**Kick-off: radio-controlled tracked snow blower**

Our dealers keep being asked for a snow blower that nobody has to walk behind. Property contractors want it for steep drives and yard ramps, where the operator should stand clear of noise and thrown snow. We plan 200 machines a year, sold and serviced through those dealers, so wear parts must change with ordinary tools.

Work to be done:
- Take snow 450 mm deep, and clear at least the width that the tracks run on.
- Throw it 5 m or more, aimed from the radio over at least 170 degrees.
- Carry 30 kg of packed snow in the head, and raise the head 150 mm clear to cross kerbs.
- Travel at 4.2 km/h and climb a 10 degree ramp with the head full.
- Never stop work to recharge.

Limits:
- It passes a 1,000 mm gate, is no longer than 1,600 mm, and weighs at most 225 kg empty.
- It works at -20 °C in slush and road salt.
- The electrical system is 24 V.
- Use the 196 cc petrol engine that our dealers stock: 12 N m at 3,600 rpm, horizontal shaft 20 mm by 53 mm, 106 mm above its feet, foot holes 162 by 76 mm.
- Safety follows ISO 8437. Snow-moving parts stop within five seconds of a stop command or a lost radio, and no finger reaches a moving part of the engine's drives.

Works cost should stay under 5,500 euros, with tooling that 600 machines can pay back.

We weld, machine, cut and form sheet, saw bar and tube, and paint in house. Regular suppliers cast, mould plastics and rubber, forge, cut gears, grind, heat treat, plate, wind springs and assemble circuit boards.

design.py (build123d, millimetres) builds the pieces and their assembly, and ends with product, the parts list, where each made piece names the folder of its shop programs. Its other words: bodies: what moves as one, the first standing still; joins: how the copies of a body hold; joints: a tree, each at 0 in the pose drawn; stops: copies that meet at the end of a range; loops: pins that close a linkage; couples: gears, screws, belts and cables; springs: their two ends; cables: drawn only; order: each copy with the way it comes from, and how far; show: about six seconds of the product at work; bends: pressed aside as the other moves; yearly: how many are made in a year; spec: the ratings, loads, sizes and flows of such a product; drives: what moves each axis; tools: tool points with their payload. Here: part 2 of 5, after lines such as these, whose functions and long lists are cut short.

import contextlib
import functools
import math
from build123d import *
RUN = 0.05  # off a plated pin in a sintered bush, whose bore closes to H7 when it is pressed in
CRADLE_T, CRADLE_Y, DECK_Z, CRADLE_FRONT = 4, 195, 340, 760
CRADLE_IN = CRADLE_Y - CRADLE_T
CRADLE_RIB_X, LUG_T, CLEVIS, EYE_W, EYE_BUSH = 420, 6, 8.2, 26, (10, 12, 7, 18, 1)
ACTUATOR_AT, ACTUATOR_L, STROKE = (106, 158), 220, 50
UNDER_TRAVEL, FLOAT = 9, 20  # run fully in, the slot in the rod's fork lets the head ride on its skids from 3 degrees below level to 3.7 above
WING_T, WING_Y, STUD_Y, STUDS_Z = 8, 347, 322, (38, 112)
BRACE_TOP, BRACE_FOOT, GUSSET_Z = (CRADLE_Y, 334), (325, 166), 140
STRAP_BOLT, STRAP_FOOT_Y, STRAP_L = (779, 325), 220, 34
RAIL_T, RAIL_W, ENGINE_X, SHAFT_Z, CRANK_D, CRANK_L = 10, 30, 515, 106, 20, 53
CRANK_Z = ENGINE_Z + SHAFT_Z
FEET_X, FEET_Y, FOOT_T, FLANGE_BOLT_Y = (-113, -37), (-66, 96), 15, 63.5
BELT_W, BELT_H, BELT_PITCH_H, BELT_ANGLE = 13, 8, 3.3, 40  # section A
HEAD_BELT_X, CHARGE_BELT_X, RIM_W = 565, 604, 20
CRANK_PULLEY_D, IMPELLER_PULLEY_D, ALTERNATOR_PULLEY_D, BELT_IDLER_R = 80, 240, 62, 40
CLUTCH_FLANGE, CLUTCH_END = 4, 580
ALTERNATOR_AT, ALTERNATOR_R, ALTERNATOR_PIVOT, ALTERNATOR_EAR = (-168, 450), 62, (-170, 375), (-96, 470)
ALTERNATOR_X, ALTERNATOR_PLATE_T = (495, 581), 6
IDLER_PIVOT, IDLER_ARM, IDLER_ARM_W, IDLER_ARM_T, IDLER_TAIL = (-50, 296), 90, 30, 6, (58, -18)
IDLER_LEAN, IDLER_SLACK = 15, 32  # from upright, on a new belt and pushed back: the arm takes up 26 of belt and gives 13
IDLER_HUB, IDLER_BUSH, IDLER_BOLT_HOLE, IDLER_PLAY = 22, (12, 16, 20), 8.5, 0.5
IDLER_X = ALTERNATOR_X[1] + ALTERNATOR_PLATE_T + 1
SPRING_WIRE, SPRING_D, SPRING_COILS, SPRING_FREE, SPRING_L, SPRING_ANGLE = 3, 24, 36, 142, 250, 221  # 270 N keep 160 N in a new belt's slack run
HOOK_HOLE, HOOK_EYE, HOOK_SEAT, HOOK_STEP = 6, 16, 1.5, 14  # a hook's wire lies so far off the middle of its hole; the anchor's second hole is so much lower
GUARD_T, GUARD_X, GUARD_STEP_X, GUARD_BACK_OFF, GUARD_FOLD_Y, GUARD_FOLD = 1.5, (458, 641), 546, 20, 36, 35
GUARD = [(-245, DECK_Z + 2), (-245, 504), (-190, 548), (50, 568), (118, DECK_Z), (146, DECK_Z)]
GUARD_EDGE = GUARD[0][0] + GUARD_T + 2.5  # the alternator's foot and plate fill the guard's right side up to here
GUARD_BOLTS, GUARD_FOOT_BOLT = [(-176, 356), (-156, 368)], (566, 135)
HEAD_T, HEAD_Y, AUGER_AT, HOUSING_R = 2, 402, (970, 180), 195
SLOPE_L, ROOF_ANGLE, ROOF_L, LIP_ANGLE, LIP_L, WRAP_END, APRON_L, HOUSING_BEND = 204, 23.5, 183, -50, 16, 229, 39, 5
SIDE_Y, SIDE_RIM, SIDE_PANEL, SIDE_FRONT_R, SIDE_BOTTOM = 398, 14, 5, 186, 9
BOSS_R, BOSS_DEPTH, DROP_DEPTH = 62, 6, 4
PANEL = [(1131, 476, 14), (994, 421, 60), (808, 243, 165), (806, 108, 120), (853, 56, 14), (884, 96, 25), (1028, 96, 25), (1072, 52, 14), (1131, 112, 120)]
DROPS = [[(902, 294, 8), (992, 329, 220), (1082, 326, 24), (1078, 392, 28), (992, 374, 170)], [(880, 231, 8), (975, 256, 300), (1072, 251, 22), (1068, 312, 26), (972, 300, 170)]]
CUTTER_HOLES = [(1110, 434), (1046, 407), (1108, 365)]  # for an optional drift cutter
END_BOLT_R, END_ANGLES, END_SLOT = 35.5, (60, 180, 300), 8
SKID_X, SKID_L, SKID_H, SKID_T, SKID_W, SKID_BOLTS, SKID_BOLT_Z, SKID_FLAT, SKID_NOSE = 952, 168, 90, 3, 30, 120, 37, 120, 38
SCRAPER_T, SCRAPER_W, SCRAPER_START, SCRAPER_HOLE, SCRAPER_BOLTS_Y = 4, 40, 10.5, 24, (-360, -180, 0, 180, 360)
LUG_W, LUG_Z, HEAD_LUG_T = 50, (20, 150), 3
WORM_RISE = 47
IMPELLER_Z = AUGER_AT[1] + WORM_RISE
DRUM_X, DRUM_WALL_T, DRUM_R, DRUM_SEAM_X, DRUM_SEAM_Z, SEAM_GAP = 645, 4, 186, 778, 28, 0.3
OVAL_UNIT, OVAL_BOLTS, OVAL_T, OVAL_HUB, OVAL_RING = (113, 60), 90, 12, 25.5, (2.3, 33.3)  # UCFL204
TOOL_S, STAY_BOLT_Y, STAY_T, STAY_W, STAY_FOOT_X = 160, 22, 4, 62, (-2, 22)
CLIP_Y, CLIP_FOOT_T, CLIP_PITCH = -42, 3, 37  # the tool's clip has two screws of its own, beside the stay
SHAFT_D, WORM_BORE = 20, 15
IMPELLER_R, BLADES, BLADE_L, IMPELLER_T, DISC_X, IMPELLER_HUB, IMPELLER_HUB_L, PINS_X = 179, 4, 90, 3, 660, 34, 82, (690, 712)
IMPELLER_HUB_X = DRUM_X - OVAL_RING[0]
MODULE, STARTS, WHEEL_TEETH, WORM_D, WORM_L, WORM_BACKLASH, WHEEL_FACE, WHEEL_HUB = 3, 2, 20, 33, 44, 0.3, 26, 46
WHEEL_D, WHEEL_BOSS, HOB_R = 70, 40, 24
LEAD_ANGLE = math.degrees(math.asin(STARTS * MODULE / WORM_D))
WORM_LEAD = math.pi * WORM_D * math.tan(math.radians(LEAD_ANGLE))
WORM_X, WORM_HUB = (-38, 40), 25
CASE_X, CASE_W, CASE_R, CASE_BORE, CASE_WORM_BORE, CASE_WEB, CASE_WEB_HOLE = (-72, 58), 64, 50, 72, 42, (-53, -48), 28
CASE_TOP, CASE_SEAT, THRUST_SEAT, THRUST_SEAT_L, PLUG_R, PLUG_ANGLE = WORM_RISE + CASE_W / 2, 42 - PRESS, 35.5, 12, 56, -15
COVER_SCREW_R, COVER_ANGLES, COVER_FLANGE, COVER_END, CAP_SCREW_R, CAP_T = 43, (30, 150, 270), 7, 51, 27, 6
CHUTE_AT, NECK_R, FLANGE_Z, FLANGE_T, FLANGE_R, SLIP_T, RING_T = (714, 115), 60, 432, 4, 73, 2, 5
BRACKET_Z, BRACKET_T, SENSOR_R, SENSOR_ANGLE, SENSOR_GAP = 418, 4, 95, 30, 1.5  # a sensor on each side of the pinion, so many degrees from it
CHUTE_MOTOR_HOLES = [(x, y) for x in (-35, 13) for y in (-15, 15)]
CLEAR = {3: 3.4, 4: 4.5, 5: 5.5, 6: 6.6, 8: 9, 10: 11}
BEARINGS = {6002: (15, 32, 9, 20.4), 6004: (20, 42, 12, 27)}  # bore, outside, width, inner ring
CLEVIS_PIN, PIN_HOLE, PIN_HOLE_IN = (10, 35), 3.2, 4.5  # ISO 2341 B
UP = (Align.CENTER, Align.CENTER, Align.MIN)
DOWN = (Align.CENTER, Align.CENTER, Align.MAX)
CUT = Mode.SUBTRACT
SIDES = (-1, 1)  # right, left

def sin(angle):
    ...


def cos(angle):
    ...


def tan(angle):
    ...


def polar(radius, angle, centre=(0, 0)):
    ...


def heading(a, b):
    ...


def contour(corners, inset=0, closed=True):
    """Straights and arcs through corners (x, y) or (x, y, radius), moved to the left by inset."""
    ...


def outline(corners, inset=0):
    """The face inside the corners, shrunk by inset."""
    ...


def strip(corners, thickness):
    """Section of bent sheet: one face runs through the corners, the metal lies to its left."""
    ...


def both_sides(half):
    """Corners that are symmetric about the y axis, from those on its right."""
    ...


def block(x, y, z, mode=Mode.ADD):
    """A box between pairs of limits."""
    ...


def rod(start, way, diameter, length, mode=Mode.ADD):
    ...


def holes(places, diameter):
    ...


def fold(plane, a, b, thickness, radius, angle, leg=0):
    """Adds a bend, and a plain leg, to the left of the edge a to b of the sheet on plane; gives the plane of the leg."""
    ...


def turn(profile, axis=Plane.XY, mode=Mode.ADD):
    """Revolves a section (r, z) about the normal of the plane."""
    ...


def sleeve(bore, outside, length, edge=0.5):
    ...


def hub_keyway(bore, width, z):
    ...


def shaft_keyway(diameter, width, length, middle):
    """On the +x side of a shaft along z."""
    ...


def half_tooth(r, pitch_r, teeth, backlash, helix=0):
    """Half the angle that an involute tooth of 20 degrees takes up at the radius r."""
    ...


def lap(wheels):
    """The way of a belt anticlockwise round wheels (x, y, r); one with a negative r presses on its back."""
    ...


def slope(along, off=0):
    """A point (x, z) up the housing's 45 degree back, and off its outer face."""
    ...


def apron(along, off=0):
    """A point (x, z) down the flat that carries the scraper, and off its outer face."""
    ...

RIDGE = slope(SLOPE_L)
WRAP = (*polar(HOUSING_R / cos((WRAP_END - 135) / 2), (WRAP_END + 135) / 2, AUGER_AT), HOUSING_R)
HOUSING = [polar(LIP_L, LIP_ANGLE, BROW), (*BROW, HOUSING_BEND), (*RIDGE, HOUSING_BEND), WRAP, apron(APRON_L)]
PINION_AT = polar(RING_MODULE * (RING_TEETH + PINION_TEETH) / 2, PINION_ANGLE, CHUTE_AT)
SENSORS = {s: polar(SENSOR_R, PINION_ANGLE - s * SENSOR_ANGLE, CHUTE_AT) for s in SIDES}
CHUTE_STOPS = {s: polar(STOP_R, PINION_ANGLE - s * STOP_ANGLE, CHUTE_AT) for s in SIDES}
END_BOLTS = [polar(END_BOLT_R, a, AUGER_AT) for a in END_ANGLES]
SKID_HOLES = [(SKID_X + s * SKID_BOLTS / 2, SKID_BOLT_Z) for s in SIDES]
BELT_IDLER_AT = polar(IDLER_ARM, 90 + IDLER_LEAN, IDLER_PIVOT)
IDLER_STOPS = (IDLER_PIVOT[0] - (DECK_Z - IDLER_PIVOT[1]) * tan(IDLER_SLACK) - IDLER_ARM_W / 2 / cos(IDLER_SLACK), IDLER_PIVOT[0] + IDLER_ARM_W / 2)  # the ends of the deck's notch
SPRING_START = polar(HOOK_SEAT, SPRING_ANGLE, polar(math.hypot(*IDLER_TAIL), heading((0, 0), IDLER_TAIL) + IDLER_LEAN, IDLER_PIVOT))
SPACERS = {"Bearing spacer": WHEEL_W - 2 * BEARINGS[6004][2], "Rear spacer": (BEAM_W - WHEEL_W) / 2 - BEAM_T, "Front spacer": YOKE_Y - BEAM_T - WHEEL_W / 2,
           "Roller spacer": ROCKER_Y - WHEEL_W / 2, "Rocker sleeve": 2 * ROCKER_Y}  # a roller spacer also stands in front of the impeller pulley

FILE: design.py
def make_wing():
    with BuildPart() as wing:
        with BuildSketch():
            add(outline([(CRADLE_Y, DECK_Z - 2), (CRADLE_Y, 125), (STUD_Y - 24, 95, 20), (STUD_Y - 24, LUG_Z[0], 5), (WING_Y, LUG_Z[0], 5), (WING_Y, 205, 10), (CRADLE_Y + 14, DECK_Z - 2, 5)]))
            holes([(STUD_Y, z) for z in STUDS_Z], CLEAR[10])
        extrude(amount=WING_T)
    return wing.part


def make_wing_brace():
    length = math.dist(BRACE_TOP, BRACE_FOOT)
    with BuildPart() as brace:
        with BuildSketch():
            add(outline([(0, 0), (length, 0), (length, 20, 3), (0.4 * length, 46, 30), (0, 50)]))
        extrude(amount=CRADLE_T)
    return brace.part


def make_wing_gusset():
    with BuildPart() as gusset:
        with BuildSketch():
            add(outline([(0, 0), (100, 0), (100, 6), (6, 90), (0, 90)]))
        extrude(amount=CRADLE_T)
    return gusset.part


def make_right_strap():
    low, high, (x, z) = slope(0, 2 * CRADLE_T), slope(STRAP_L, 2 * CRADLE_T), STRAP_BOLT
    with BuildPart() as strap:
        with BuildSketch():
            add(outline([(x - 14, z - 15, 3), (slope(0, 16)[0] - 12, z - 15, 3), slope(0, 16), low, high, (*slope(STRAP_L, 18), 3), (slope(STRAP_L, 18)[0] - 15, z + 15, 3), (x - 14, z + 15, 3)]))
            holes([STRAP_BOLT], CLEAR[8])
        extrude(amount=CRADLE_T)
        foot = fold(Plane.XY, high, low, CRADLE_T, CRADLE_T, 90)
        with BuildSketch(foot):
            reach = STRAP_FOOT_Y - CRADLE_Y - 2 * CRADLE_T
            add(outline([(0, 0), (STRAP_L, 0), (STRAP_L, reach + 13, 3), (0, reach + 13, 3)]))
            holes([(STRAP_L / 2, reach)], CLEAR[8])
        extrude(amount=CRADLE_T)
    return strap.part


def make_left_strap():
    with BuildPart() as strap:
        add(mirror(make_right_strap(), Plane.XY, mode=Mode.PRIVATE))
    return strap.part


def make_actuator():
    """Origin at the rear pin, which lies along y; the rod points to +z and the motor lies at -x."""
    with BuildPart() as case:
        with BuildSketch(Plane.XY.offset(18)):
            with Locations((-23, 0)):
                SlotCenterToCenter(46, 52)
        extrude(amount=45)
        fillet(case.edges().group_by(Axis.Z)[0] + case.edges().group_by(Axis.Z)[-1], 2.5)
        rod((-46, 0, 63), (0, 0, 1), 42, 92)
        turn([(0, 63), (19, 63), (19, ACTUATOR_L - 44), (20.5, ACTUATOR_L - 44), (20.5, ACTUATOR_L - 30), (0, ACTUATOR_L - 30)])
        block((-14, 14), (-EYE_W / 2, EYE_W / 2), (0, 19))
        rod((0, -EYE_W / 2, 0), (0, 1, 0), 28, EYE_W)
        rod((0, -EYE_W / 2, 0), (0, 1, 0), CLEVIS_PIN[0] + 0.1, EYE_W, CUT)
        block((-20, 20), (-CLEVIS / 2, CLEVIS / 2), (-15, 16), CUT)
        rod((0, 0, 61), (0, 0, 1), 25.3, ACTUATOR_L, CUT)
    return case.part


def make_actuator_rod():
    """It pushes with the rear end of its slot; the ground can lift the head further."""
    tip, slot = ACTUATOR_L + FLOAT + 12, CLEVIS_PIN[0] + 0.1
    with BuildPart() as ram:
        rod((0, 0, 63), (0, 0, 1), 25, ACTUATOR_L - 90)
        with BuildSketch(Plane.XZ):
            add(outline([(-12.5, ACTUATOR_L - 28), (12.5, ACTUATOR_L - 28), (12.5, tip, 10), (-12.5, tip, 10)]))
            with Locations((0, ACTUATOR_L + FLOAT / 2)):
                SlotCenterToCenter(FLOAT, slot, rotation=90, mode=CUT)
        extrude(amount=EYE_W / 2, both=True)
        block((-20, 20), (-CLEVIS / 2, CLEVIS / 2), (ACTUATOR_L - 18, tip), CUT)
    return ram.part


# ======== engine: the feet lie on z = 0, the flange on x = 0, and the cylinder leans to +y
CRANK_AXIS = Plane(origin=(0, 0, SHAFT_Z), x_dir=(0, 1, 0), z_dir=(1, 0, 0))
STARTER_AT = (-112, 178)
TANK_X, TANK_Y, TANK_Z = -105, -20, (250, 302, 372)


def make_engine_block():
    bore = Plane(origin=(-70, 0, SHAFT_Z), x_dir=(1, 0, 0), z_dir=(0, cos(25), sin(25)))
    with BuildPart() as engine:
        extrude(Plane.YZ.offset(-140) * outline([(-44, 14), (74, 14, 8), (78, 195, 22), (-72, 195, 30), (-84, 75, 25), (-44, 52, 6)]), 132)  # crankcase
        for x in (-132, -92, -52, -18):
            extrude(Plane.YZ.offset(x) * outline([(-60, 70), (-60, 198), (-77, 198, 12), (-90, 72, 8)]), 5)  # ribs
        block((-150, -14), (FEET_Y[0] - 16, FEET_Y[1] + 16), (0, FOOT_T))
        for x in (-150, -80):
            block((x, x + 12), (FEET_Y[0] - 16, -40), (FOOT_T, 36))
        turn([(0, -8), (74, -8), (74, 0), (0, 0)], CRANK_AXIS)
        with Locations(bore):
            Cylinder(42, 150, align=UP)
            with Locations(*[(0, 0, 90 + 8 * k) for k in range(8)]):
                Box(106, 104, 2.5)  # cooling fins
            with Locations((0, 0, 164)):
                Box(100, 92, 28)  # head
            with Locations((0, 0, 191)):
                Box(86, 66, 27)  # valve cover
        rod((-45, 150, 190), (0, 0, 1), 30, 72)  # exhaust pipe
        block((-139, -100), (128, 176), (190, 268))  # carburettor and its elbow
        for x in (-128, -32):
            for y in (-64, 50):
                rod((x, y, 180), (0, 0, 1), 22, TANK_Z[0] - 180)  # tank posts
            with Locations(Plane(origin=(x, -72, TANK_Z[0] - 16), z_dir=(0, -1, 0))):
                add(hexagon(10, 9))  # the tank's bolts
        rod((-74, -70, 78), (0, -cos(35), sin(35)), 24, 34)  # oil filler
        rod((-60, 0, SHAFT_Z), (1, 0, 0), CRANK_D + 0.1, 61, CUT)
        for s in SIDES:
            rod((0, s * FLANGE_BOLT_Y, SHAFT_Z), (-1, 0, 0), 8, 16, CUT)
        for x in FEET_X:
            for y in FEET_Y:
                rod((x, y, 0), (0, 0, 1), CLEAR[8], FOOT_T, CUT)
    return engine.part


def make_engine_starter():
    """12 V starter with its solenoid, on the right of the crankcase."""
    y, z = STARTER_AT
    with BuildPart() as starter:
        turn([(0, -139), (31, -139, 2), (31, -122, 2), (22, -122), (22, -100), (29, -100, 1), (29, -84, 1), (27, -84), (27, -60, 4), (0, -60)], Plane(origin=(0, y, z), z_dir=(1, 0, 0)))
        extrude(Plane.YZ.offset(-139) * outline([(y - 22, z - 42, 8), (y + 20, z - 48), (y + 30, z + 30), (y + 22, z + 60, 8), (y - 6, z + 56, 8)]), 16)
        rod((-124, y - 4, z - 44), (1, 0, 0), 28, 42)  # solenoid
        for x in (-112, -94):
            rod((x, y - 16, z - 44), (0, -1, 0), 6, 12)  # its studs
        block((-110, -66), (y + 20, y + 45), (z - 12, z + 10))
        with Locations(*[Plane(origin=(-123, *spot), z_dir=(1, 0, 0)) for spot in ((y + 8, z + 46), (y - 4, z + 38))]):
            add(hexagon(8, 5))  # its bolts
        add(make_engine_block(), mode=CUT)
    return starter.part


def make_engine_cowl():
    """Fan cover and recoil starter."""
    y, z = STARTER_AT
    with BuildPart() as cowl:
        with BuildSketch(Plane.YZ.offset(-206)):
            with Locations((0, SHAFT_Z)):
                Circle(103)
                Rectangle(170, 132, rotation=25, align=(Align.MIN, Align.CENTER))
                Rectangle(124, 76, rotation=145, align=(Align.MIN, Align.CENTER))
        extrude(amount=56)
        fillet(cowl.faces().sort_by(Axis.X)[0].edges(), 12)
        block((-150, -140), (-60, 60), (40, 190))
        turn([(0, -178), (12, -178, 4), (19, -166), (19, -139), (0, -139)], Plane(origin=(0, y - 4, z), z_dir=(1, 0, 0)))  # over the starter's pinion
        revolve(CRANK_AXIS * (Plane.XZ * outline([(0, -268), (68, -268, 12), (80, -222, 4), (92, -216, 3), (92, -205), (0, -205)])), Axis((0, 0, SHAFT_Z), (1, 0, 0)))
        with Locations(CRANK_AXIS.offset(-243)):
            with PolarLocations(74, 20):
                Box(10, 9, 26, mode=CUT)  # air inlets
        with Locations(CRANK_AXIS.offset(-268)):
            with PolarLocations(42, 12):
                Box(24, 7, 8, mode=CUT)
        with BuildSketch(CRANK_AXIS.offset(-212)):
            with PolarLocations(86, 3, start_angle=50):
                RegularPolygon(4, 6, major_radius=False, rotation=30)
        extrude(amount=-12)  # the recoil starter's bolts
        rod((-243, -44, SHAFT_Z + 50), (0, -cos(45), sin(45)), 22, 40)  # rope guide
        block((-198, -150), (-60, 70), (205, TANK_Z[0] - 8))  # throttle plate
        block((-198, -14), (20, 23), (198, TANK_Z[0] - 2))  # air guide under the tank
        block((-212, -188), (-84, -58), (TANK_Z[0] - 14, TANK_Z[0] - 9))  # throttle lever
    return cowl.part


GRIP = Plane(origin=(-243, -44 - 40 * cos(45), SHAFT_Z + 50 + 40 * sin(45)), x_dir=(-sin(22), -cos(22), 0), z_dir=(-cos(22), sin(22), 0))


def make_engine_grip():
    """The starter rope's mitten grip."""
    loop = [(14, -4, 8), (22, 66, 20), (90, 100, 14), (108, 32, 90), (90, -30, 14), (30, -22, 14)]
    with BuildPart() as grip:
        extrude(GRIP * (outline(loop) - outline(loop, 7.5)), 7, both=True)
        fillet(grip.edges().filter_by(lambda edge: abs((edge % 0.5).dot(GRIP.z_dir)) < 0.1), 2.5)
        with Locations(GRIP):
            with Locations(*[Location(polar(14 + 9 * k, heading(loop[1], loop[2]), loop[1]), heading(loop[1], loop[2])) for k in range(6)]):
                Box(3, 3, 9)  # ribs
        rod(GRIP.origin, (0, -cos(45), sin(45)), 18, 24)
        rod(GRIP.from_local_coords((8, 12, 0)), GRIP.x_dir, 14, 13)
        rod(GRIP.from_local_coords((14, 12, 0)), GRIP.x_dir, 8, 14, CUT)  # for the rope's knot
    return grip.part


def make_engine_tank():
    low, seam, top = TANK_Z
    with BuildPart() as tank:
        for z, length, width in ((low, 196, 190), (seam, 212, 210)):
            with BuildSketch(Plane.XY.offset(z)):
                with Locations((TANK_X, TANK_Y)):
                    RectangleRounded(length, width, 22)
        loft(ruled=True)
        for z, length, width in ((seam, 212, 210), (top, 194, 190)):
            with BuildSketch(Plane.XY.offset(z)):
                with Locations((TANK_X, TANK_Y)):
                    RectangleRounded(length, width, 22)
        loft(ruled=True)
        fillet(tank.faces().sort_by(Axis.Z)[-1].edges(), 10)
        fillet(tank.faces().sort_by(Axis.Z)[0].edges(), 12)
        with BuildSketch(Plane.XY.offset(seam - 2)):
            with Locations((TANK_X, TANK_Y)):
                RectangleRounded(226, 224, 26)
        extrude(amount=4)  # the seam
        with BuildSketch(Plane(origin=(TANK_X, TANK_Y, top))):  # two beads run in from the right edge to the hollow round the filler
            add(outline([(-62, -100), (24, -100), (24, -42, 14), (80, -42, 25), (80, 50, 25), (-20, 50, 40), (-62, -30, 40)]))
            add(outline([(-38, -100), (0, -100), (0, -30, 14), (-38, -30, 14)]), mode=CUT)
        extrude(amount=-4, mode=CUT)
        filler = Plane(origin=(TANK_X + 42, TANK_Y, top - 4))
        turn([(0, -1), (25, -1), (25, 9), (32, 9), (32, 21, 3), (0, 21)], filler)
        with Locations(filler.offset(15)):
            with PolarLocations(35, 10):
                Cylinder(6, 14, mode=CUT)  # finger grips of the cap
        hose = Wire(contour([(TANK_X + x, TANK_Y + y, *r) for x, y, *r in ((24, 6), (0, 6, 15), (-24, -36, 20), (-58, -46, 20), (-82, -28))], closed=False)).moved(Pos(0, 0, top - 1.5))
        sweep(Face(Wire.make_circle(3, Plane(origin=hose @ 0, z_dir=hose % 0))), hose)  # the cap's vent hose
    return tank.part


def make_engine_silencer():
    with BuildPart() as shield:
        block((-78, 50), (112, 240), (262, 384))
        fillet(shield.edges().filter_by(Axis.Z) + shield.edges().group_by(Axis.Z)[-1], 10)
        with Locations(*[(x, 112, 282 + 18 * k) for k in range(5) for x in (-44, 8)]):
            Box(40, 8, 6, mode=CUT)  # louvres
        with Locations(*[(-58 + 11 * k, 116, 382) for k in range(9)]):
            Box(5, 14, 14, mode=CUT)
        rod((-14, 176, 380), (0, 0, 1), 26, 5, CUT)
        rod((-14, 239, 335), (0, 1, 0), 26, 16)  # tail pipe
        rod((-14, 225, 335), (0, 1, 0), 22, 31, CUT)
    return shield.part


def make_engine_air_cleaner():
    with BuildPart() as cleaner:
        block((-253, -112), (112, 236), (268, 378))
        fillet(cleaner.edges().filter_by(Axis.Z), 24)
        fillet(cleaner.edges().group_by(Axis.Z)[-1], 18)
    return cleaner.part


def make_engine_primer():
    with BuildPart() as bulb:
        revolve(Plane(origin=(-253, 160, 319), z_dir=(-1, 0, 0)) * (Plane.XZ * outline([(0, 0), (13, 0), (13, 8), (16, 8), (16, 22, 9), (0, 22)])), Axis((0, 160, 319), (1, 0, 0)))
    return bulb.part


CRANK_KEYWAY, CRANK_KEY_W, CRANK_KEY = 40, 5, (50, 39)  # the keyway is open at the end; the key's length, and its middle from the flange


def make_crankshaft():
    """Along z from the flange."""
    with BuildPart() as shaft:
        turn([(0, -59.5), (CRANK_D / 2, -59.5), (CRANK_D / 2, 0.5), (13, 0.5), (13, 4), (CRANK_D / 2, 4), (CRANK_D / 2, CRANK_L, 1), (4, CRANK_L), (4, CRANK_L - 25), (0, CRANK_L - 25)])
        shaft_keyway(CRANK_D, CRANK_KEY_W, 2 * CRANK_KEYWAY, CRANK_L)
    return shaft.part


# ======== clutch, alternator and belts
def vee(diameter, middle):
    """A groove for a section A belt, as corners with z rising."""
    top, depth = diameter / 2 + BELT_PITCH_H, BELT_H + 4
    floor = BELT_W / 2 - depth * tan(BELT_ANGLE / 2)
    return [(top, middle - BELT_W / 2), (top - depth, middle - floor), (top - depth, middle + floor), (top, middle + BELT_W / 2)]


def rim(diameter, middle):
    top = diameter / 2 + BELT_PITCH_H
    return [(top, middle - RIM_W / 2, 0.5), *vee(diameter, middle), (top, middle + RIM_W / 2, 0.5)]


def make_clutch_field():
    with BuildPart() as field:
        with BuildSketch():
            Circle(54)
            SlotOverall(2 * FLANGE_BOLT_Y + 24, 24, rotation=90)
            holes([(0, s * FLANGE_BOLT_Y) for s in SIDES], CLEAR[8])
            Circle(16.2, mode=CUT)
        extrude(amount=CLUTCH_FLANGE)
        turn([(16.2, CLUTCH_FLANGE), (52, CLUTCH_FLANGE), (52, 25, 1), (16.2, 25)])
    return field.part


def make_clutch_rotor():
    middle, end = HEAD_BELT_X - ENGINE_X, CLUTCH_END - ENGINE_X
    with BuildPart() as rotor:
        turn([(CRANK_D / 2, 4), (16, 4), (16, 25.5), (54, 25.5, 1), (54, 34), (50, 34), (50, 35), (54, 35), (54, 39), (30, 39), (30, middle - RIM_W / 2), *rim(CRANK_PULLEY_D, middle), (16, middle + RIM_W / 2), (16, end), (CRANK_D / 2, end)])
        hub_keyway(CRANK_D, CRANK_KEY_W, (4, end))
    return rotor.part


CRANK_PULLEY_L, SPIGOT_D, SPIGOT_L = CHARGE_BELT_X + RIM_W / 2 - CLUTCH_END, CRANK_D - 0.04, CLUTCH_END - ENGINE_X - CRANK_L - 1
CRANK_PULLEY = [(CLEAR[8] / 2, -SPIGOT_L), (SPIGOT_D / 2, -SPIGOT_L, 0.5), (SPIGOT_D / 2, 0), (19, 0, 1), (19, CRANK_PULLEY_L - RIM_W), *rim(CRANK_PULLEY_D, CRANK_PULLEY_L - RIM_W / 2), (CLEAR[8] / 2, CRANK_PULLEY_L)]


def make_crank_pulley():
    """The engine's standard shaft ends inside the clutch. The spigot fills the rest of its bore and takes the key's end; one bolt clamps both."""
    with BuildPart() as pulley:
        turn(CRANK_PULLEY)
        block((0, CRANK_D), (-CRANK_KEY_W / 2, CRANK_KEY_W / 2), (-SPIGOT_L, 0), CUT)
    return pulley.part


PULLEY_HUB = (HEAD_BELT_X - RIM_W / 2, DRUM_X - OVAL_RING[1] - SPACERS["Roller spacer"])
PULLEY_L, PULLEY_HOLES, PULLEY_HOLE_D, PULLEY_HOLE_R = PULLEY_HUB[1] - PULLEY_HUB[0], 12, 25, 75
PULLEY_HUB_R = 19  # the idler's spring passes over it
IMPELLER_PULLEY = [(SHAFT_D / 2, 0, 0.5), *rim(IMPELLER_PULLEY_D, RIM_W / 2), (PULLEY_HUB_R, RIM_W), (PULLEY_HUB_R, PULLEY_L, 1), (SHAFT_D / 2, PULLEY_L, 0.5)]


def make_impeller_pulley():
    with BuildPart() as pulley:
        turn(IMPELLER_PULLEY)
        with PolarLocations(PULLEY_HOLE_R, PULLEY_HOLES):
            Cylinder(PULLEY_HOLE_D / 2, RIM_W, align=UP, mode=CUT)
        hub_keyway(SHAFT_D, 6, (0, PULLEY_L))
    return pulley.part


HEAD_BELT = [(0, IMPELLER_Z, IMPELLER_PULLEY_D / 2), (0, CRANK_Z, CRANK_PULLEY_D / 2), (*BELT_IDLER_AT, -BELT_IDLER_R - BELT_PITCH_H)]
CHARGE_BELT = [(0, CRANK_Z, CRANK_PULLEY_D / 2), (*ALTERNATOR_AT, ALTERNATOR_PULLEY_D / 2)]


def belt(wheels):
    way, low = lap(wheels), BELT_W / 2 - BELT_H * tan(BELT_ANGLE / 2)
    ahead, under = way[0] % 0, BELT_PITCH_H - BELT_H
    with BuildPart() as band:
        with BuildSketch(Plane(origin=way[0] @ 0, x_dir=ahead.cross(Vector(0, 0, 1)), z_dir=ahead)):
            add(outline([(BELT_PITCH_H, -BELT_W / 2), (BELT_PITCH_H, BELT_W / 2), (under, low), (under, -low)]))
        sweep(path=Wire(way))
    return band.part


def make_belt_idler():
    with BuildPart() as idler:
        turn([(9.05, -9), (20, -9), (20, -2), (BELT_IDLER_R - 3, -2), (BELT_IDLER_R - 3, -9), (BELT_IDLER_R, -9, 1), (BELT_IDLER_R, 9, 1), (BELT_IDLER_R - 3, 9), (BELT_IDLER_R - 3, 2), (20, 2), (20, 9), (9.05, 9)])
    return idler.part


def make_belt_idler_stub():
    end = IDLER_X - HEAD_BELT_X
    with BuildPart() as stub:
        turn([(0, -12), (12, -12), (12, -9.2), (9, -9.2), (9, 9.2), (12, 9.2), (12, end), (5, end), (5, end - 22), (0, end - 22)])
    return stub.part


def make_idler_arm():
    """Origin on its pivot. The spring pulls its hooked tail down and to the right, and so presses the idler on the belt's slack run.
    Its lever grows from 42 to 50 as the belt beds in: the belt then carries 19 N m when new, 13 when 18 longer and 12 at the stop."""
    half, pull = IDLER_ARM_W / 2, SPRING_ANGLE - IDLER_LEAN
    tail = lambda along, beside: polar(beside, pull - 90, polar(along, pull, IDLER_TAIL))  # along the spring, and toward the pivot's side of it
    with BuildPart() as arm:
        with BuildSketch():
            add(outline([(-half, IDLER_ARM + half, half - 1), (-half, 0), (0, -half), (*tail(0, 17), 6), IDLER_TAIL, tail(0, -HOOK_EYE / 2), (*tail(-14, -HOOK_EYE / 2), 6), (*tail(-14, 19), 10),
                         (*tail(2, 40), 20), (half, 20, 10), (half, IDLER_ARM + half, half - 1)]))
            Circle(IDLER_HUB / 2 + 6)
            with Locations(IDLER_TAIL):
                Circle(HOOK_EYE / 2)
            holes([(0, 0)], IDLER_HUB + 0.2)
            holes([(0, IDLER_ARM)], CLEAR[10])
            holes([IDLER_TAIL], HOOK_HOLE)
        extrude(amount=IDLER_ARM_T)
    return arm.part


IDLER_HUB_PROFILE = sleeve(IDLER_BUSH[1], IDLER_HUB, IDLER_BUSH[2])
IDLER_SLEEVE = sleeve(IDLER_BOLT_HOLE, IDLER_BUSH[0] - RUN, IDLER_BUSH[2] + IDLER_PLAY, 0.3)


def make_idler_hub():
    with BuildPart() as hub:
        turn(IDLER_HUB_PROFILE)
    return hub.part


def make_idler_sleeve():
    with BuildPart() as tube:
        turn(IDLER_SLEEVE)
    return tube.part


def make_idler_spring():
    with BuildPart() as spring:
        turn([(SPRING_D / 2 - SPRING_WIRE, 0), (SPRING_D / 2, 0), (SPRING_D / 2, SPRING_L), (SPRING_D / 2 - SPRING_WIRE, SPRING_L)])
    return spring.part


def make_spring_lug():
    """On the inside of the right cradle side. The spring is moved to the lower hole when the belt has worn, and then tightens it by an eighth"""
    y, z = polar(SPRING_L + HOOK_SEAT, SPRING_ANGLE, SPRING_START)
    eyes = [(y, z), (y, z - HOOK_STEP)]
    with BuildPart() as lug:
        with BuildSketch():
            add(outline([(-CRADLE_IN, z + 4), (-CRADLE_IN, z - HOOK_STEP - HOOK_EYE / 2), (y, z - HOOK_STEP - HOOK_EYE / 2), (y, z + 4)]))
            with Locations(*eyes):
                Circle(HOOK_EYE / 2)
            holes(eyes, HOOK_HOLE)
        extrude(amount=IDLER_ARM_T)
    return lug.part


def make_alternator():
    """Along z, with the face of its two lugs on z = 0."""
    lug, ear = [(p[0] - ALTERNATOR_AT[0], p[1] - ALTERNATOR_AT[1]) for p in (ALTERNATOR_PIVOT, ALTERNATOR_EAR)]
    length, r = ALTERNATOR_X[1] - ALTERNATOR_X[0], ALTERNATOR_R
    with BuildPart() as body:
        turn([(0, -116), (r - 8, -116, 8), (r - 8, -98), (r, -96), (r, -56), (r - 3, -56), (r - 3, -38), (r, -38), (r, -6, 8), (18, -6), (18, 10), (0, 10)])
        with Locations((0, 0, -24), (0, 0, -78)):
            with PolarLocations(r, 24):
                Box(6, 6, 16, mode=CUT)  # cooling slots
        for spot, deep in ((lug, length), (ear, 14)):
            with BuildSketch():
                with Locations(Location(spot, heading(spot, (0, 0)))):
                    Circle(11)
                    Rectangle(26, 22, align=(Align.MIN, Align.CENTER))
            extrude(amount=-deep)
        with Locations(Location((*lug, -length / 2), (0, 0, heading(lug, (0, 0))))):
            Box(24, 24, length - 36, mode=CUT)  # the pivot's lug is a fork
        rod((*lug, 0), (0, 0, -1), 10.3, length, CUT)
        rod((*ear, 0), (0, 0, -1), 8, 14, CUT)
        rod((0, 0, -60), (0, 0, 1), 17.1, 71, CUT)
        for y in (-14, 14):
            rod((-26, y, -116), (0, 0, -1), 6, 12)  # terminals
    return body.part


def make_alternator_rotor():
    middle = CHARGE_BELT_X - ALTERNATOR_X[1]
    with BuildPart() as rotor:
        turn([(0, -59.5), (8.5, -59.5), (8.5, 10.5), (14, 10.5), (14, middle - RIM_W / 2), *rim(ALTERNATOR_PULLEY_D, middle), (11, middle + RIM_W / 2), (11, middle + 18, 1), (0, middle + 18)])
    return rotor.part


def make_alternator_plate():
    """Carries the alternator's pivot and the slot in which its belt is tightened; its tongue goes down through the deck to the idler's pivot.
    On the right it shuts the guard behind the alternator's pulley, but for a slot through which the alternator's nose slides in."""
    (y, z), reach, swing = ALTERNATOR_PIVOT, math.dist(ALTERNATOR_PIVOT, ALTERNATOR_EAR), heading(ALTERNATOR_PIVOT, ALTERNATOR_EAR)
    (u, v), (a, b), right, left = IDLER_PIVOT, ALTERNATOR_EAR, IDLER_STOPS[0] + 1, IDLER_STOPS[1] - 1
    sill, cheek = DECK_Z + 16, a - 18  # under and beside the way of the idler's stub
    low, high = ALTERNATOR_AT[1] - 22, ALTERNATOR_AT[1] + 22  # the nose's slot
    with BuildPart() as plate:
        with BuildSketch():
            add(outline([(GUARD_EDGE, DECK_Z), (right, DECK_Z), (right, DECK_Z - 10, 6), (u - 10, v - 15, 14), (left, v - 15, 14), (left, DECK_Z), (u + 32, DECK_Z), (u + 32, sill, 6), (cheek, sill, 8),
                         (cheek, z + 10, 20), (a + 28, b - 10, 10), (a - 28, high + 42, 10), (GUARD_EDGE + 19, high + 42, 6), (GUARD_EDGE, high + 26, 6),
                         (GUARD_EDGE, high, 6), (y + 34, high, 8), (y + 34, low, 8), (GUARD_EDGE, low, 6)]))
            holes([ALTERNATOR_PIVOT], 10.5)
            holes([IDLER_PIVOT], 8)  # M8
            SlotArc(Edge.make_three_point_arc(*[polar(reach, swing + k, ALTERNATOR_PIVOT) for k in (-5, 1, 8)]), CLEAR[8], mode=CUT)
        extrude(amount=ALTERNATOR_PLATE_T)
    return plate.part


def make_alternator_foot():
    y, z = ALTERNATOR_PIVOT
    with BuildPart() as foot:
        with BuildSketch():
            add(outline([(GUARD_EDGE, DECK_Z), (y + 26, DECK_Z), (y + 13, z + 12, 10), (y - 15, z + 12, 10), (GUARD_EDGE, z + 4, 5)]))
            holes([ALTERNATOR_PIVOT], 10.5)
        extrude(amount=ALTERNATOR_PLATE_T)
    return foot.part


GUARD_BEND = 2

GUARD_LINE = [GUARD[5], (*GUARD[4], GUARD_BEND), (*GUARD[3], GUARD_BEND + GUARD_T), (*GUARD[2], GUARD_BEND + GUARD_T), (*GUARD[1], GUARD_BEND + GUARD_T), GUARD[0]]


def wall_y(z, inset=0):
    """The guard's left wall at that height: its outside, or so far within."""
    lean = heading(GUARD[4], GUARD[3]) - 90
    return GUARD[4][0] - (z - GUARD[4][1]) * tan(lean) - inset / cos(lean)


def guard_edge(z):
    """The front edge of the left wall, which just covers the fold of the guard's front."""
    return (GUARD_X[1] + 2 - (wall_y(z, GUARD_T) - GUARD_FOLD_Y) * tan(GUARD_FOLD), wall_y(z), z)


def make_belt_guard():
    """Drawn across the machine; z is its x."""
    roof = heading(GUARD[2], GUARD[3])
    top = Plane(origin=(*GUARD[3], 0), x_dir=(cos(roof), sin(roof), 0))
    high, low = [Vector(y, z, x) for x, y, z in map(guard_edge, (GUARD[3][1] - 10, DECK_Z + 6))]
    slant = [Vector(wall_y(z), z, x) for z, x in ((GUARD[3][1] - 10, GUARD_X[1]), (DECK_Z + 6, GUARD_X[1]))]
    with BuildPart() as guard:
        extrude(Plane.XY.offset(GUARD_X[0]) * strip([(y, z + GUARD_T * (z == DECK_Z), *r) for y, z, *r in GUARD_LINE], GUARD_T), GUARD_X[1] - GUARD_X[0], dir=(0, 0, 1))
        extrude(top.offset(GUARD_X[0]) * outline([(-160, -60), (-100, -300), (200, -300), (200, 20), (-160, 20)]), GUARD_STEP_X - GUARD_X[0], mode=CUT)  # round the engine
        extrude(top.offset(high.Z) * outline([(-8, -300), (200, -300), (200, 20), (-8, 20)]), GUARD_X[1] - high.Z, mode=CUT)  # clear of the chute's ring
        extrude(Face(Wire.make_polygon([high, low, *slant[::-1]])), 3 * GUARD_T, both=True, mode=CUT)
        extrude(Plane.XY.offset(low.Z) * outline([(low.X - 12, DECK_Z - 2), (200, DECK_Z - 2), (200, low.Y + 26), (low.X - 12, low.Y)]), GUARD_X[1] - low.Z, mode=CUT)
        rod((GUARD_FOOT_BOLT[1], DECK_Z, GUARD_FOOT_BOLT[0]), (0, 1, 0), CLEAR[6], GUARD_T, CUT)
    return guard.part


def make_guard_front():
    """On the left it is folded back past the chute's ring, up to the guard's wall."""
    inner = [tuple(edge @ 0)[:2] for edge in contour(GUARD[3::-1], GUARD_T, False)]
    near, foot, head = GUARD[0][0] + GUARD_T, (GUARD_FOLD_Y, DECK_Z + 2), polar(GUARD[3][0] - GUARD_FOLD_Y, heading(inner[0], inner[1]), inner[0])
    with BuildPart() as front:
        with BuildSketch():
            add(outline([foot, (GUARD_FOLD_Y, head[1]), (*inner[1], GUARD_BEND), (*inner[2], GUARD_BEND), (near, foot[1])]))
            holes(GUARD_BOLTS, 8.7)  # for clinch nuts
        extrude(amount=GUARD_T)
        wing = fold(Plane.XY, (GUARD_FOLD_Y, head[1]), foot, GUARD_T, GUARD_BEND, -GUARD_FOLD)
        reach = lambda z: (wall_y(z, GUARD_T + 0.1) - wing.offset(GUARD_T).origin.X) / cos(GUARD_FOLD)
        extrude(wing * outline([(0, 0), (head[1] - foot[1], 0), (head[1] - foot[1], reach(foot[1])), (0, reach(head[1]))]), GUARD_T)
    return front.part


def make_guard_sill():
    """Closes the gap between the deck and the guard's right skirt from below"""
    with BuildPart() as sill:
        extrude(outline([(GUARD_X[0], GUARD[0][0]), (GUARD_X[1], GUARD[0][0]), (GUARD_X[1], -CRADLE_Y), (GUARD_X[0], -CRADLE_Y)]), CRADLE_T)
    return sill.part


def make_guard_back():
    """Stands on the clutch's two bolts and closes the guard toward the engine; the alternator goes in from the right.
    Under the alternator, a flange runs forward to its plate and shuts the way to the belt idler"""
    under = [tuple(edge @ 0)[:2] for edge in contour(GUARD[3:0:-1], GUARD_T + 2, False)]
    (y, z), room, step = ALTERNATOR_AT, ALTERNATOR_R + 4, GUARD[3][0] - 154
    roof = lambda at, drop: (at, GUARD[3][1] - (GUARD[3][0] - at) * tan(heading(GUARD[2], GUARD[3])) - drop)
    with BuildPart() as back:
        with BuildSketch():
            add(outline([(wall_y(DECK_Z + 2), DECK_Z + 2), (*GUARD[3], 4), (*roof(step, 0), 1), roof(step, GUARD_T + 2), (*under[1], 4), (GUARD[1][0] + 22, z + room, 2), (y + 3, z + room), (y + 16, z - room), (y + 16, DECK_Z + 2, 4)]))
            holes([(y + 3, z)], 2 * room)
            holes([(0, CRANK_Z)], 111)
            holes([(s * FLANGE_BOLT_Y, CRANK_Z) for s in SIDES], CLEAR[8])
        extrude(amount=GUARD_T)
        reach = ALTERNATOR_X[1] - 2 - (ENGINE_X + CLUTCH_FLANGE + GUARD_BACK_OFF)
        fold(Plane.XY, (y + 16, DECK_Z + 6), (y + 16, z - room - 1), GUARD_T, GUARD_BEND, 90, reach - GUARD_BEND - GUARD_T)
    return back.part


# ======== head
def behind_housing(off=0):
    """All that lies in front of the housing's outer face."""
    with BuildPart() as room:
        extrude(Plane.XZ * outline([(1300, RIDGE[1]), RIDGE, WRAP, apron(150), (1300, apron(150)[1])], off), HEAD_Y, both=True)
    return room.part


DRUM_AXIS = Plane(origin=(0, 0, IMPELLER_Z), x_dir=(0, 0, -1), z_dir=(1, 0, 0))


def wrapper(axis, radius, ends, seam=0):
    """The face of a rolled shell, open by the seam's gap at that angle."""
    gap = math.degrees(SEAM_GAP / radius)
    arc = Edge.make_circle(radius, axis.offset(ends[0]), seam + gap / 2, seam + 360 - gap / 2)
    return Face.extrude(arc, axis.z_dir * (ends[1] - ends[0]))


def make_housing():
    """Roof, back and apron of one sheet; the drum's opening is cut in the flat."""
    opening = Solid.make_cylinder(DRUM_R - HEAD_T, 400, DRUM_AXIS.offset(DRUM_X))
    skin = Shell([Face.extrude(Plane.XZ.offset(HEAD_Y) * edge, (0, 2 * HEAD_Y, 0)) for edge in contour(HOUSING, closed=False)])
    with BuildPart() as housing:
        for face in skin.cut(opening).faces():
            inward = Vector(AUGER_AT[0], face.center().Y, AUGER_AT[1] + 100) - face.position_at(0.5, 0.5)
            add(Solid.thicken(face, HEAD_T * math.copysign(1, face.normal_at(0.5, 0.5).dot(inward))))
        for s, y in [(STRAP_L / 2, k * STRAP_FOOT_Y) for k in SIDES]:
            rod((slope(s)[0], y, slope(s)[1]), (1, 0, -1), CLEAR[8], HEAD_T, CUT)
        for k in SIDES:
            rod((slope(TOOL_S)[0], k * STAY_BOLT_Y, slope(TOOL_S)[1]), (1, 0, -1), CLEAR[6], HEAD_T, CUT)
        for x, z in [slope(TOOL_S + k * CLIP_PITCH / 2) for k in SIDES]:
            rod((x, CLIP_Y, z), (1, 0, -1), CLEAR[5], HEAD_T, CUT)
        for y in SCRAPER_BOLTS_Y:
            rod((apron(SCRAPER_HOLE)[0], y, apron(SCRAPER_HOLE)[1]), (-cos(WRAP_END), 0, -sin(WRAP_END)), CLEAR[8], HEAD_T, CUT)
    return housing.part


SIDE_BROW = polar(ROOF_L + 7, ROOF_ANGLE, RIDGE)
SIDE_DISH = [polar(90, LIP_ANGLE, SIDE_BROW), (*SIDE_BROW, 12), (*RIDGE, 10), WRAP, (*apron(120), 12), (polar(90, LIP_ANGLE, SIDE_BROW)[0], apron(120)[1], 12)]


def side_form(under):
    """The solid whose upper face is the pressed side's outside (0) or its inside (HEAD_T)."""
    shift, border, top = under * tan(22.5), SIDE_RIM - under, SIDE_RIM + SIDE_PANEL - under
    level = lambda part, z: part.faces().filter_by(Plane.XY).filter_by(lambda face: abs(face.center().Z - z) < 0.01).sort_by(SortBy.AREA)
    with BuildPart() as form:
        extrude(Plane.XY.offset(-10) * outline([(*SIDE_DISH[0], 12), *SIDE_DISH[1:]], under - HEAD_T - 0.1), border + 10)
        fillet(form.edges().group_by(Axis.Z)[-1], 8 - under)
        extrude(Plane.XY.offset(border) * outline(PANEL, shift), SIDE_PANEL, taper=45)
        fillet(level(form, border)[-1].inner_wires()[0].edges(), 4 + under)
        fillet(level(form, top)[-1].outer_wire().edges(), 6 - under)
        for drop in DROPS:
            die = Solid.extrude(Plane.XY.offset(top - DROP_DEPTH) * outline(drop, -shift), (0, 0, DROP_DEPTH + 1))
            add(die.chamfer(DROP_DEPTH, None, die.edges().group_by(Axis.Z)[0]), mode=CUT)
        with Locations((*AUGER_AT, top)):
            Cone(BOSS_R + shift - BOSS_DEPTH, BOSS_R + shift, BOSS_DEPTH, align=DOWN, mode=CUT)
        fillet([edge for wire in level(form, top)[-1].inner_wires() for edge in wire.edges()], 6 - under)
        fillet([edge for depth in (DROP_DEPTH, BOSS_DEPTH) for face in level(form, top - depth) for edge in face.edges()], 4 + under)
    return form.part


def side_trim(grow=0):
    x, z = AUGER_AT
    return outline([(x - 220, SIDE_BOTTOM), (x + SIDE_FRONT_R, SIDE_BOTTOM, z - SIDE_BOTTOM - 6), (x + SIDE_FRONT_R, 560), (x - 220, 560)], -grow)


SIDE_HOLES = [(spot, CLEAR[8]) for spot in SKID_HOLES] + [(spot, 8.5) for spot in CUTTER_HOLES]
SIDE_SLOTS = [(x - END_SLOT / 2, z) for x, z in END_BOLTS]  # the end bearings are bolted where the rotor puts them


@functools.cache
def make_right_head_side():
    with BuildPart() as side:
        add(side_form(0))
        add(side_form(HEAD_T), mode=CUT)
        extrude(side_trim(), SIDE_RIM + SIDE_PANEL + 1, mode=Mode.INTERSECT)
        for spot, diameter in SIDE_HOLES:
            rod((*spot, 0), (0, 0, 1), diameter, 25, CUT)
        with BuildSketch():
            with Locations(*SIDE_SLOTS):
                SlotCenterToCenter(END_SLOT, CLEAR[8])
        extrude(amount=25, mode=CUT)
    return side.part


def make_left_head_side():
    with BuildPart() as side:
        add(mirror(make_right_head_side(), Plane.XY, mode=Mode.PRIVATE))
    return side.part


def rolled(face, axis):
    """Sheet of the head's gauge on the outside of a rolled face."""
    spot = face.position_at(0.5, 0.5) - axis.origin
    outward = spot - axis.z_dir * spot.dot(axis.z_dir)
    return Solid.thicken(face, HEAD_T * math.copysign(1, face.normal_at(0.5, 0.5).dot(outward)))


def drum_faces():
    """The drum's inside, and the part of it that lies beyond the seam."""
    outlet = Solid.make_cylinder(NECK_R - 2 * HEAD_T, 250, Plane(origin=(*CHUTE_AT, IMPELLER_Z)))
    beyond = Solid.make_box(300, 400, 200, Plane(origin=(DRUM_SEAM_X, -200, IMPELLER_Z + DRUM_SEAM_Z)))
    whole = wrapper(DRUM_AXIS, DRUM_R, (DRUM_X + DRUM_WALL_T, AUGER_AT[0]), -60).cut(behind_housing(), outlet).face()
    return whole.cut(beyond).face(), Compound(whole.intersect(beyond)).face()


def make_drum():
    with BuildPart() as drum:
        add(rolled(drum_faces()[0], DRUM_AXIS))
    return drum.part


def make_drum_hood():
    with BuildPart() as hood:
        add(rolled(drum_faces()[1], DRUM_AXIS))
    return hood.part


def make_drum_wall():
    with BuildPart() as wall:
        with BuildSketch():
            Circle(DRUM_R + HEAD_T)
            Circle(18, mode=CUT)
            holes([(0, s * OVAL_BOLTS / 2) for s in SIDES], CLEAR[10])  # for the bearing unit UCFL204
        extrude(amount=DRUM_WALL_T)
    return wall.part


def make_outlet_neck():
    axis = Plane(origin=(*CHUTE_AT, 0))
    saddle = Solid.make_cylinder(DRUM_R + HEAD_T, 400, Plane(origin=(DRUM_X - 50, -0.3, IMPELLER_Z + 0.75), z_dir=(1, 0, 0)))
    with BuildPart() as neck:
        add(rolled(wrapper(axis, NECK_R - HEAD_T, (IMPELLER_Z, FLANGE_Z), -90).cut(saddle).face(), axis))
    return neck.part


def make_outlet_flange():
    with BuildPart() as flange:
        with BuildSketch():
            Circle(FLANGE_R)
            Circle(NECK_R - HEAD_T, mode=CUT)
        extrude(amount=FLANGE_T)
    return flange.part


def make_chute_motor_bracket():
    """It also carries the chute's two stops and their sensors."""
    (x, y), (right, left) = PINION_AT, SENSORS.values()
    with BuildPart() as bracket:
        with BuildSketch():
            add(outline([polar(NECK_R - 10, 60, CHUTE_AT), (left[0] + 16, left[1] + 12, 10), (x + 40, y + 24, 20), (x - 44, y + 24, 6), (x - 44, right[1] - 10, 10), polar(NECK_R - 10, 165, CHUTE_AT)]))
            holes([CHUTE_AT], 2 * NECK_R + 0.1)
            holes([PINION_AT], 14)
            holes([(x + u, y + v) for u, v in CHUTE_MOTOR_HOLES], CLEAR[4])
            holes(SENSORS.values(), 8)  # M8 x 1
            holes(CHUTE_STOPS.values(), CLEAR[10])
        extrude(amount=BRACKET_T)
    return bracket.part


def make_lug_plate():
    """On the housing's back. The studs that the wings bolt to go through it from the front, so its rear face stays flat."""
    with BuildPart() as plate:
        with BuildSketch():
            add(outline(both_sides([(LUG_W / 2 - HEAD_LUG_T, z) for z in LUG_Z])))
            holes([(0, z) for z in STUDS_Z], 10.5)
        extrude(amount=LUG_T)
    return plate.part


def make_lug_cheek():
    low, high = LUG_Z
    with BuildPart() as cheek:
        with BuildSketch():
            add(outline([(CRADLE_FRONT, low), (826, low), (846, low + 20), (846, high), (CRADLE_FRONT, high)]))
            holes([AUGER_AT], 2 * HOUSING_R + 0.1)
        extrude(amount=HEAD_LUG_T)
    return cheek.part


def make_scraper():
    with BuildPart() as scraper:
        with BuildSketch():
            with Locations((SCRAPER_START + SCRAPER_W / 2, 0)):
                Rectangle(SCRAPER_W, 2 * HEAD_Y - 4)
            with Locations(*[(SCRAPER_HOLE, y) for y in SCRAPER_BOLTS_Y]):
                SlotCenterToCenter(6, CLEAR[8], mode=CUT)
        extrude(amount=SCRAPER_T)
    return scraper.part


def make_skid_plate():
    end, flat, top = SKID_L / 2, SKID_FLAT / 2 - SKID_T * tan(SKID_NOSE / 2), SKID_H / 2 - SKID_T
    drop = (end - flat) * tan(SKID_NOSE)
    with BuildPart() as plate:
        with BuildSketch():
            add(outline(both_sides([(flat, -top, 22 - SKID_T), (end, drop - top, 3), (end, top - drop, 3), (flat, top, 22 - SKID_T)])))
            with Locations(*[(s * SKID_BOLTS / 2, 0) for s in SIDES]):
                SlotOverall(58, CLEAR[8], rotation=90, mode=CUT)
        extrude(amount=SKID_T)
    return plate.part


def make_skid_runner():
    """One along each long edge, so that a worn skid can be turned over."""
    tip = polar(32, SKID_NOSE, (SKID_FLAT / 2, -SKID_H / 2))
    with BuildPart() as runner:
        extrude(strip([(-tip[0], tip[1]), (-SKID_FLAT / 2, -SKID_H / 2, 22), (SKID_FLAT / 2, -SKID_H / 2, 22), tip], SKID_T), SKID_W, dir=(0, 0, 1))
    return runner.part


STAY_SEAT, STAY_KNEE, STAY_TOP, STAY_TOE = AUGER_AT[1] + CASE_TOP, TOOL_S - 24, TOOL_S + 14, AUGER_AT[0] + STAY_FOOT_X[1] + 11


def make_stay():
    """With its web it is the gear case's torque arm, so that the augers' reaction goes to the housing and not through the impeller's shaft."""
    knee = slope(STAY_KNEE, -HEAD_T)
    with BuildPart() as stay:
        extrude(strip([slope(STAY_TOP, -HEAD_T), (*knee, 2 * STAY_T), (knee[0], STAY_SEAT, 2 * STAY_T), (STAY_TOE, STAY_SEAT)], STAY_T), STAY_W / 2, both=True)
        for s in SIDES:
            for x in STAY_FOOT_X:
                rod((AUGER_AT[0] + x, STAY_SEAT, s * STAY_BOLT_Y), (0, 1, 0), CLEAR[6], STAY_T, CUT)
            rod((*slope(TOOL_S, -HEAD_T), s * STAY_BOLT_Y), (1, -1, 0), CLEAR[6], STAY_T, CUT)
    return stay.part


def make_stay_web():
    back, low, under = slope(STAY_KNEE, -HEAD_T)[0] + STAY_T, STAY_SEAT + STAY_T, -HEAD_T - STAY_T
    with BuildPart() as web:
        with BuildSketch():
            add(outline([(back, low + 6), (back + 6, low), (STAY_TOE - 2, low), (STAY_TOE - 2, low + 8, 4), (*slope(STAY_TOP - 2, under - 6), 3), slope(STAY_TOP - 2, under), slope(STAY_KNEE + 8, under), (back, slope(STAY_KNEE, under)[1] - 6)]))
        extrude(amount=STAY_T)
    return web.part


TOOL_AXIS = Plane(origin=(0, 0, 26), z_dir=(0, 1, 0))


def make_clean_out_tool():
    """Lies along y, over the face z = 0."""
    with BuildPart() as tool:
        turn([(0, -160), (15, -160, 3), (15, -62), (24, -60), (24, -55), (10, -53), (10, 100), (0, 100)], TOOL_AXIS)
        extrude(Plane.XY.offset(14) * outline([(-12, 90), (12, 90), (32, 110, 6), (32, 170, 6), (-32, 170, 6), (-32, 110, 6)]), 24)
        block((-29, 29), (112, 171), (17, 39), CUT)
    return tool.part


def make_tool_clip():
    with BuildPart() as clip:
        with BuildSketch():
            RectangleRounded(CLIP_PITCH + 11, 20, 8)
            holes([(s * CLIP_PITCH / 2, 0) for s in SIDES], CLEAR[5])
        extrude(amount=CLIP_FOOT_T)
        block((-13, 13), (-10, 10), (CLIP_FOOT_T, 32))
        rod((0, -11, 26), (0, 1, 0), 20, 22, CUT)
        block((-9.3, 9.3), (-11, 11), (26, 33), CUT)
    return clip.part


# ======== impeller, worm gear and augers. Pieces on the impeller's axis have their z along the machine's x
SHAFT_START, SHAFT_STEP, SHAFT_END = PULLEY_HUB[0] + 1, AUGER_AT[0] + WORM_X[0] + 1.5, AUGER_AT[0] + WORM_X[1] + BEARINGS[6002][2]
STEP_R = 1  # the step lies in the worm's counterbore, and floats there for the welded head's scatter
PULLEY_SEAT, PULLEY_SEAT_L = SHAFT_D - 0.04, 50  # the pulley slides on, and the rear bearing passes over it
IMPELLER_SHAFT = [(0, SHAFT_START + 22), (4, SHAFT_START + 22), (4, SHAFT_START), (PULLEY_SEAT / 2, SHAFT_START, 1), (PULLEY_SEAT / 2, SHAFT_START + PULLEY_SEAT_L),
                  (SHAFT_D / 2, SHAFT_START + PULLEY_SEAT_L), (SHAFT_D / 2, SHAFT_STEP, 1), (WORM_BORE / 2, SHAFT_STEP), (WORM_BORE / 2, SHAFT_END, 1), (0, SHAFT_END)]  # M8 in the rear end
PULLEY_KEY, WORM_KEY, WHEEL_KEY = (28, sum(PULLEY_HUB) / 2 + 1), (25, AUGER_AT[0]), (45, 0)  # length, middle
PIN_WAY = (cos(45), sin(45), 0)


def make_impeller_shaft():
    with BuildPart() as shaft:
        turn(IMPELLER_SHAFT)
        fillet(shaft.edges().filter_by(GeomType.CIRCLE).filter_by_position(Axis.Z, SHAFT_STEP - 0.1, SHAFT_STEP + 0.1).sort_by(SortBy.RADIUS)[0], STEP_R)
        shaft_keyway(SHAFT_D, 6, *PULLEY_KEY)
        shaft_keyway(WORM_BORE, 5, *WORM_KEY)
        for z in PINS_X:
            rod((*polar(-SHAFT_D, 45), z), PIN_WAY, 6, 2 * SHAFT_D, CUT)
    return shaft.part


IMPELLER_HUB_PROFILE = [(SHAFT_D / 2, 0, 0.5), (13.5, 0, 0.5), (13.5, 12), (IMPELLER_HUB / 2, 12, 1), (IMPELLER_HUB / 2, IMPELLER_HUB_L, 1), (SHAFT_D / 2, IMPELLER_HUB_L, 0.5)]


def make_impeller_hub():
    with BuildPart() as hub:
        turn(IMPELLER_HUB_PROFILE)
        for x in PINS_X:
            rod((*polar(-IMPELLER_HUB, 45), x - IMPELLER_HUB_X), PIN_WAY, 6, 2 * IMPELLER_HUB, CUT)
    return hub.part


def make_impeller_disc():
    with BuildPart() as disc:
        with BuildSketch():
            Circle(IMPELLER_R - 9)
            Circle(IMPELLER_HUB / 2 + 0.1, mode=CUT)
        extrude(amount=IMPELLER_T)
    return disc.part


def make_impeller_blade():
    """x is the radius and y runs forward from the disc; the lip cups the snow."""
    root, lip = IMPELLER_HUB / 2, (84, IMPELLER_R - 3)
    with BuildPart() as blade:
        with BuildSketch():
            add(outline([(root, 0), (IMPELLER_R, 0), (IMPELLER_R, BLADE_L - 10), (lip[1], BLADE_L - 6), (lip[1], BLADE_L), (lip[0], BLADE_L), (lip[0], BLADE_L - 6, 4), (root + 14, 56, 6), (root, 56)]))
        extrude(amount=IMPELLER_T)
        fold(Plane.XY, (lip[0], BLADE_L), (lip[1], BLADE_L), IMPELLER_T, IMPELLER_T, -55, 22)
    return blade.part


WORM_TIP, WORM_ROOT = WORM_D / 2 + MODULE, WORM_D / 2 - 1.25 * MODULE
WORM_FLANK = math.degrees(math.atan(tan(20) / cos(LEAD_ANGLE)))
WORM_FLOOR = WORM_LEAD / STARTS / 2 - 2.5 * MODULE * tan(WORM_FLANK)  # width of the groove at its root
WORM_END = WORM_X[1] - 0.3  # end play to the front bearing, which only its nose can touch
WORM_COUNTERBORE = (SHAFT_D + 1, 4)
WORM_BLANK = [(WORM_BORE / 2, WORM_X[0] + WORM_COUNTERBORE[1], 0.5), (WORM_COUNTERBORE[0] / 2, WORM_X[0] + WORM_COUNTERBORE[1]), (WORM_COUNTERBORE[0] / 2, WORM_X[0], 0.3), (WORM_HUB / 2, WORM_X[0], 0.5), (WORM_HUB / 2, -WORM_L / 2), (WORM_TIP, -WORM_L / 2), (WORM_TIP, WORM_L / 2),
              (WORM_HUB / 2, WORM_L / 2), (WORM_HUB / 2, WORM_END - 1), (9.5, WORM_END - 1), (9.5, WORM_END), (WORM_BORE / 2, WORM_END, 0.5)]


def make_worm():
    """Two starts, left-handed; its sizes are those that the stock wheel is hobbed for."""
    mouth = WORM_FLOOR / 2 + (WORM_TIP + 0.5 - WORM_ROOT) * tan(WORM_FLANK)
    section = Plane.XZ * outline([(WORM_ROOT, -WORM_FLOOR / 2), (WORM_TIP + 0.5, -mouth), (WORM_TIP + 0.5, mouth), (WORM_ROOT, WORM_FLOOR / 2)])
    groove = Solid.sweep(section, Edge.make_helix(WORM_LEAD, WORM_LEAD, WORM_D / 2, lefthand=True), is_frenet=True)
    with BuildPart() as worm:
        turn(WORM_BLANK, Plane.XY.rotated((0, 0, 50)))
        for k in range(-5, 3):
            add(Pos(0, 0, k * WORM_LEAD / STARTS) * groove, mode=CUT)
        hub_keyway(WORM_BORE, 5, (WORM_X[0], WORM_X[1]))
    return worm.part


WHEEL_R = MODULE * WHEEL_TEETH / 2 / cos(LEAD_ANGLE)
THROAT_R = WORM_RISE - WHEEL_R - MODULE
THROAT_HALF = math.sqrt(THROAT_R ** 2 - (WORM_RISE - WHEEL_D / 2) ** 2)
WHEEL_SIDE = [(WHEEL_D / 2, WHEEL_FACE / 2), (WHEEL_BOSS / 2, WHEEL_FACE / 2), (WHEEL_BOSS / 2, WHEEL_HUB / 2, 0.5), (SHAFT_D / 2, WHEEL_HUB / 2, 0.5)]
WHEEL_BLANK = [(r, -z, *c) for r, z, *c in WHEEL_SIDE[::-1]] + WHEEL_SIDE


def tooth_gap(z):
    """Between two teeth of the worm wheel, so far from its middle: the involutes are shifted out along the hob's curve, and turned by the lead."""
    shift, middle = HOB_R - math.sqrt(HOB_R ** 2 - z ** 2), 180 / WHEEL_TEETH - math.degrees(z * tan(LEAD_ANGLE) / WHEEL_R)
    half = lambda r: 180 / WHEEL_TEETH - half_tooth(r, WHEEL_R, WHEEL_TEETH, WORM_BACKLASH - 2 * shift * tan(WORM_FLANK), LEAD_ANGLE)
    root, mouth = WHEEL_R - 1.25 * MODULE + shift, WHEEL_D / 2 + 0.5
    flanks = [[Vector(*polar(r, middle + s * half(r)), z) for r in (root, 0.8 * root + 0.2 * mouth, (root + mouth) / 2, mouth)] for s in SIDES]
    return Face(Wire([*[Edge.make_spline(flank) for flank in flanks], *[Edge.make_line(flanks[0][k], flanks[1][k]) for k in (0, -1)]]))


def make_worm_wheel():
    """A stock wheel with a throat: its teeth wrap round the worm and bear on it along a line, with about 330 MPa at 50 N m."""
    with BuildPart() as gap:
        loft([tooth_gap(k * (WHEEL_FACE + 1) / 6) for k in range(-3, 4)])
    with BuildPart() as wheel:
        turn(WHEEL_BLANK)
        Torus(WORM_RISE, THROAT_R, mode=CUT)
        with PolarLocations(0, WHEEL_TEETH):
            add(gap.part, mode=CUT)
        hub_keyway(SHAFT_D, 6, (-WHEEL_HUB / 2, WHEEL_HUB / 2))
    return wheel.part


CASE_LOW = WORM_RISE - CASE_W / 2
CASE_OUTLINE = [(CASE_X[0], CASE_LOW), (-CASE_R, CASE_LOW, 11), (-CASE_R, -CASE_R, CASE_R - 0.5), (CASE_R, -CASE_R, CASE_R - 0.5), (CASE_X[1], CASE_LOW - 4), (CASE_X[1], CASE_TOP), (CASE_X[0], CASE_TOP)]
CAP_SCREWS = [polar(CAP_SCREW_R, 45 + 90 * k) for k in range(4)]
COVER_SCREWS = [polar(COVER_SCREW_R, a) for a in COVER_ANGLES]
TAPPED = 17  # depth of the case's blind holes
PLUG_AT, PLUG_WAY = (*polar(PLUG_R, PLUG_ANGLE), 0), (*polar(-1, PLUG_ANGLE), 0)
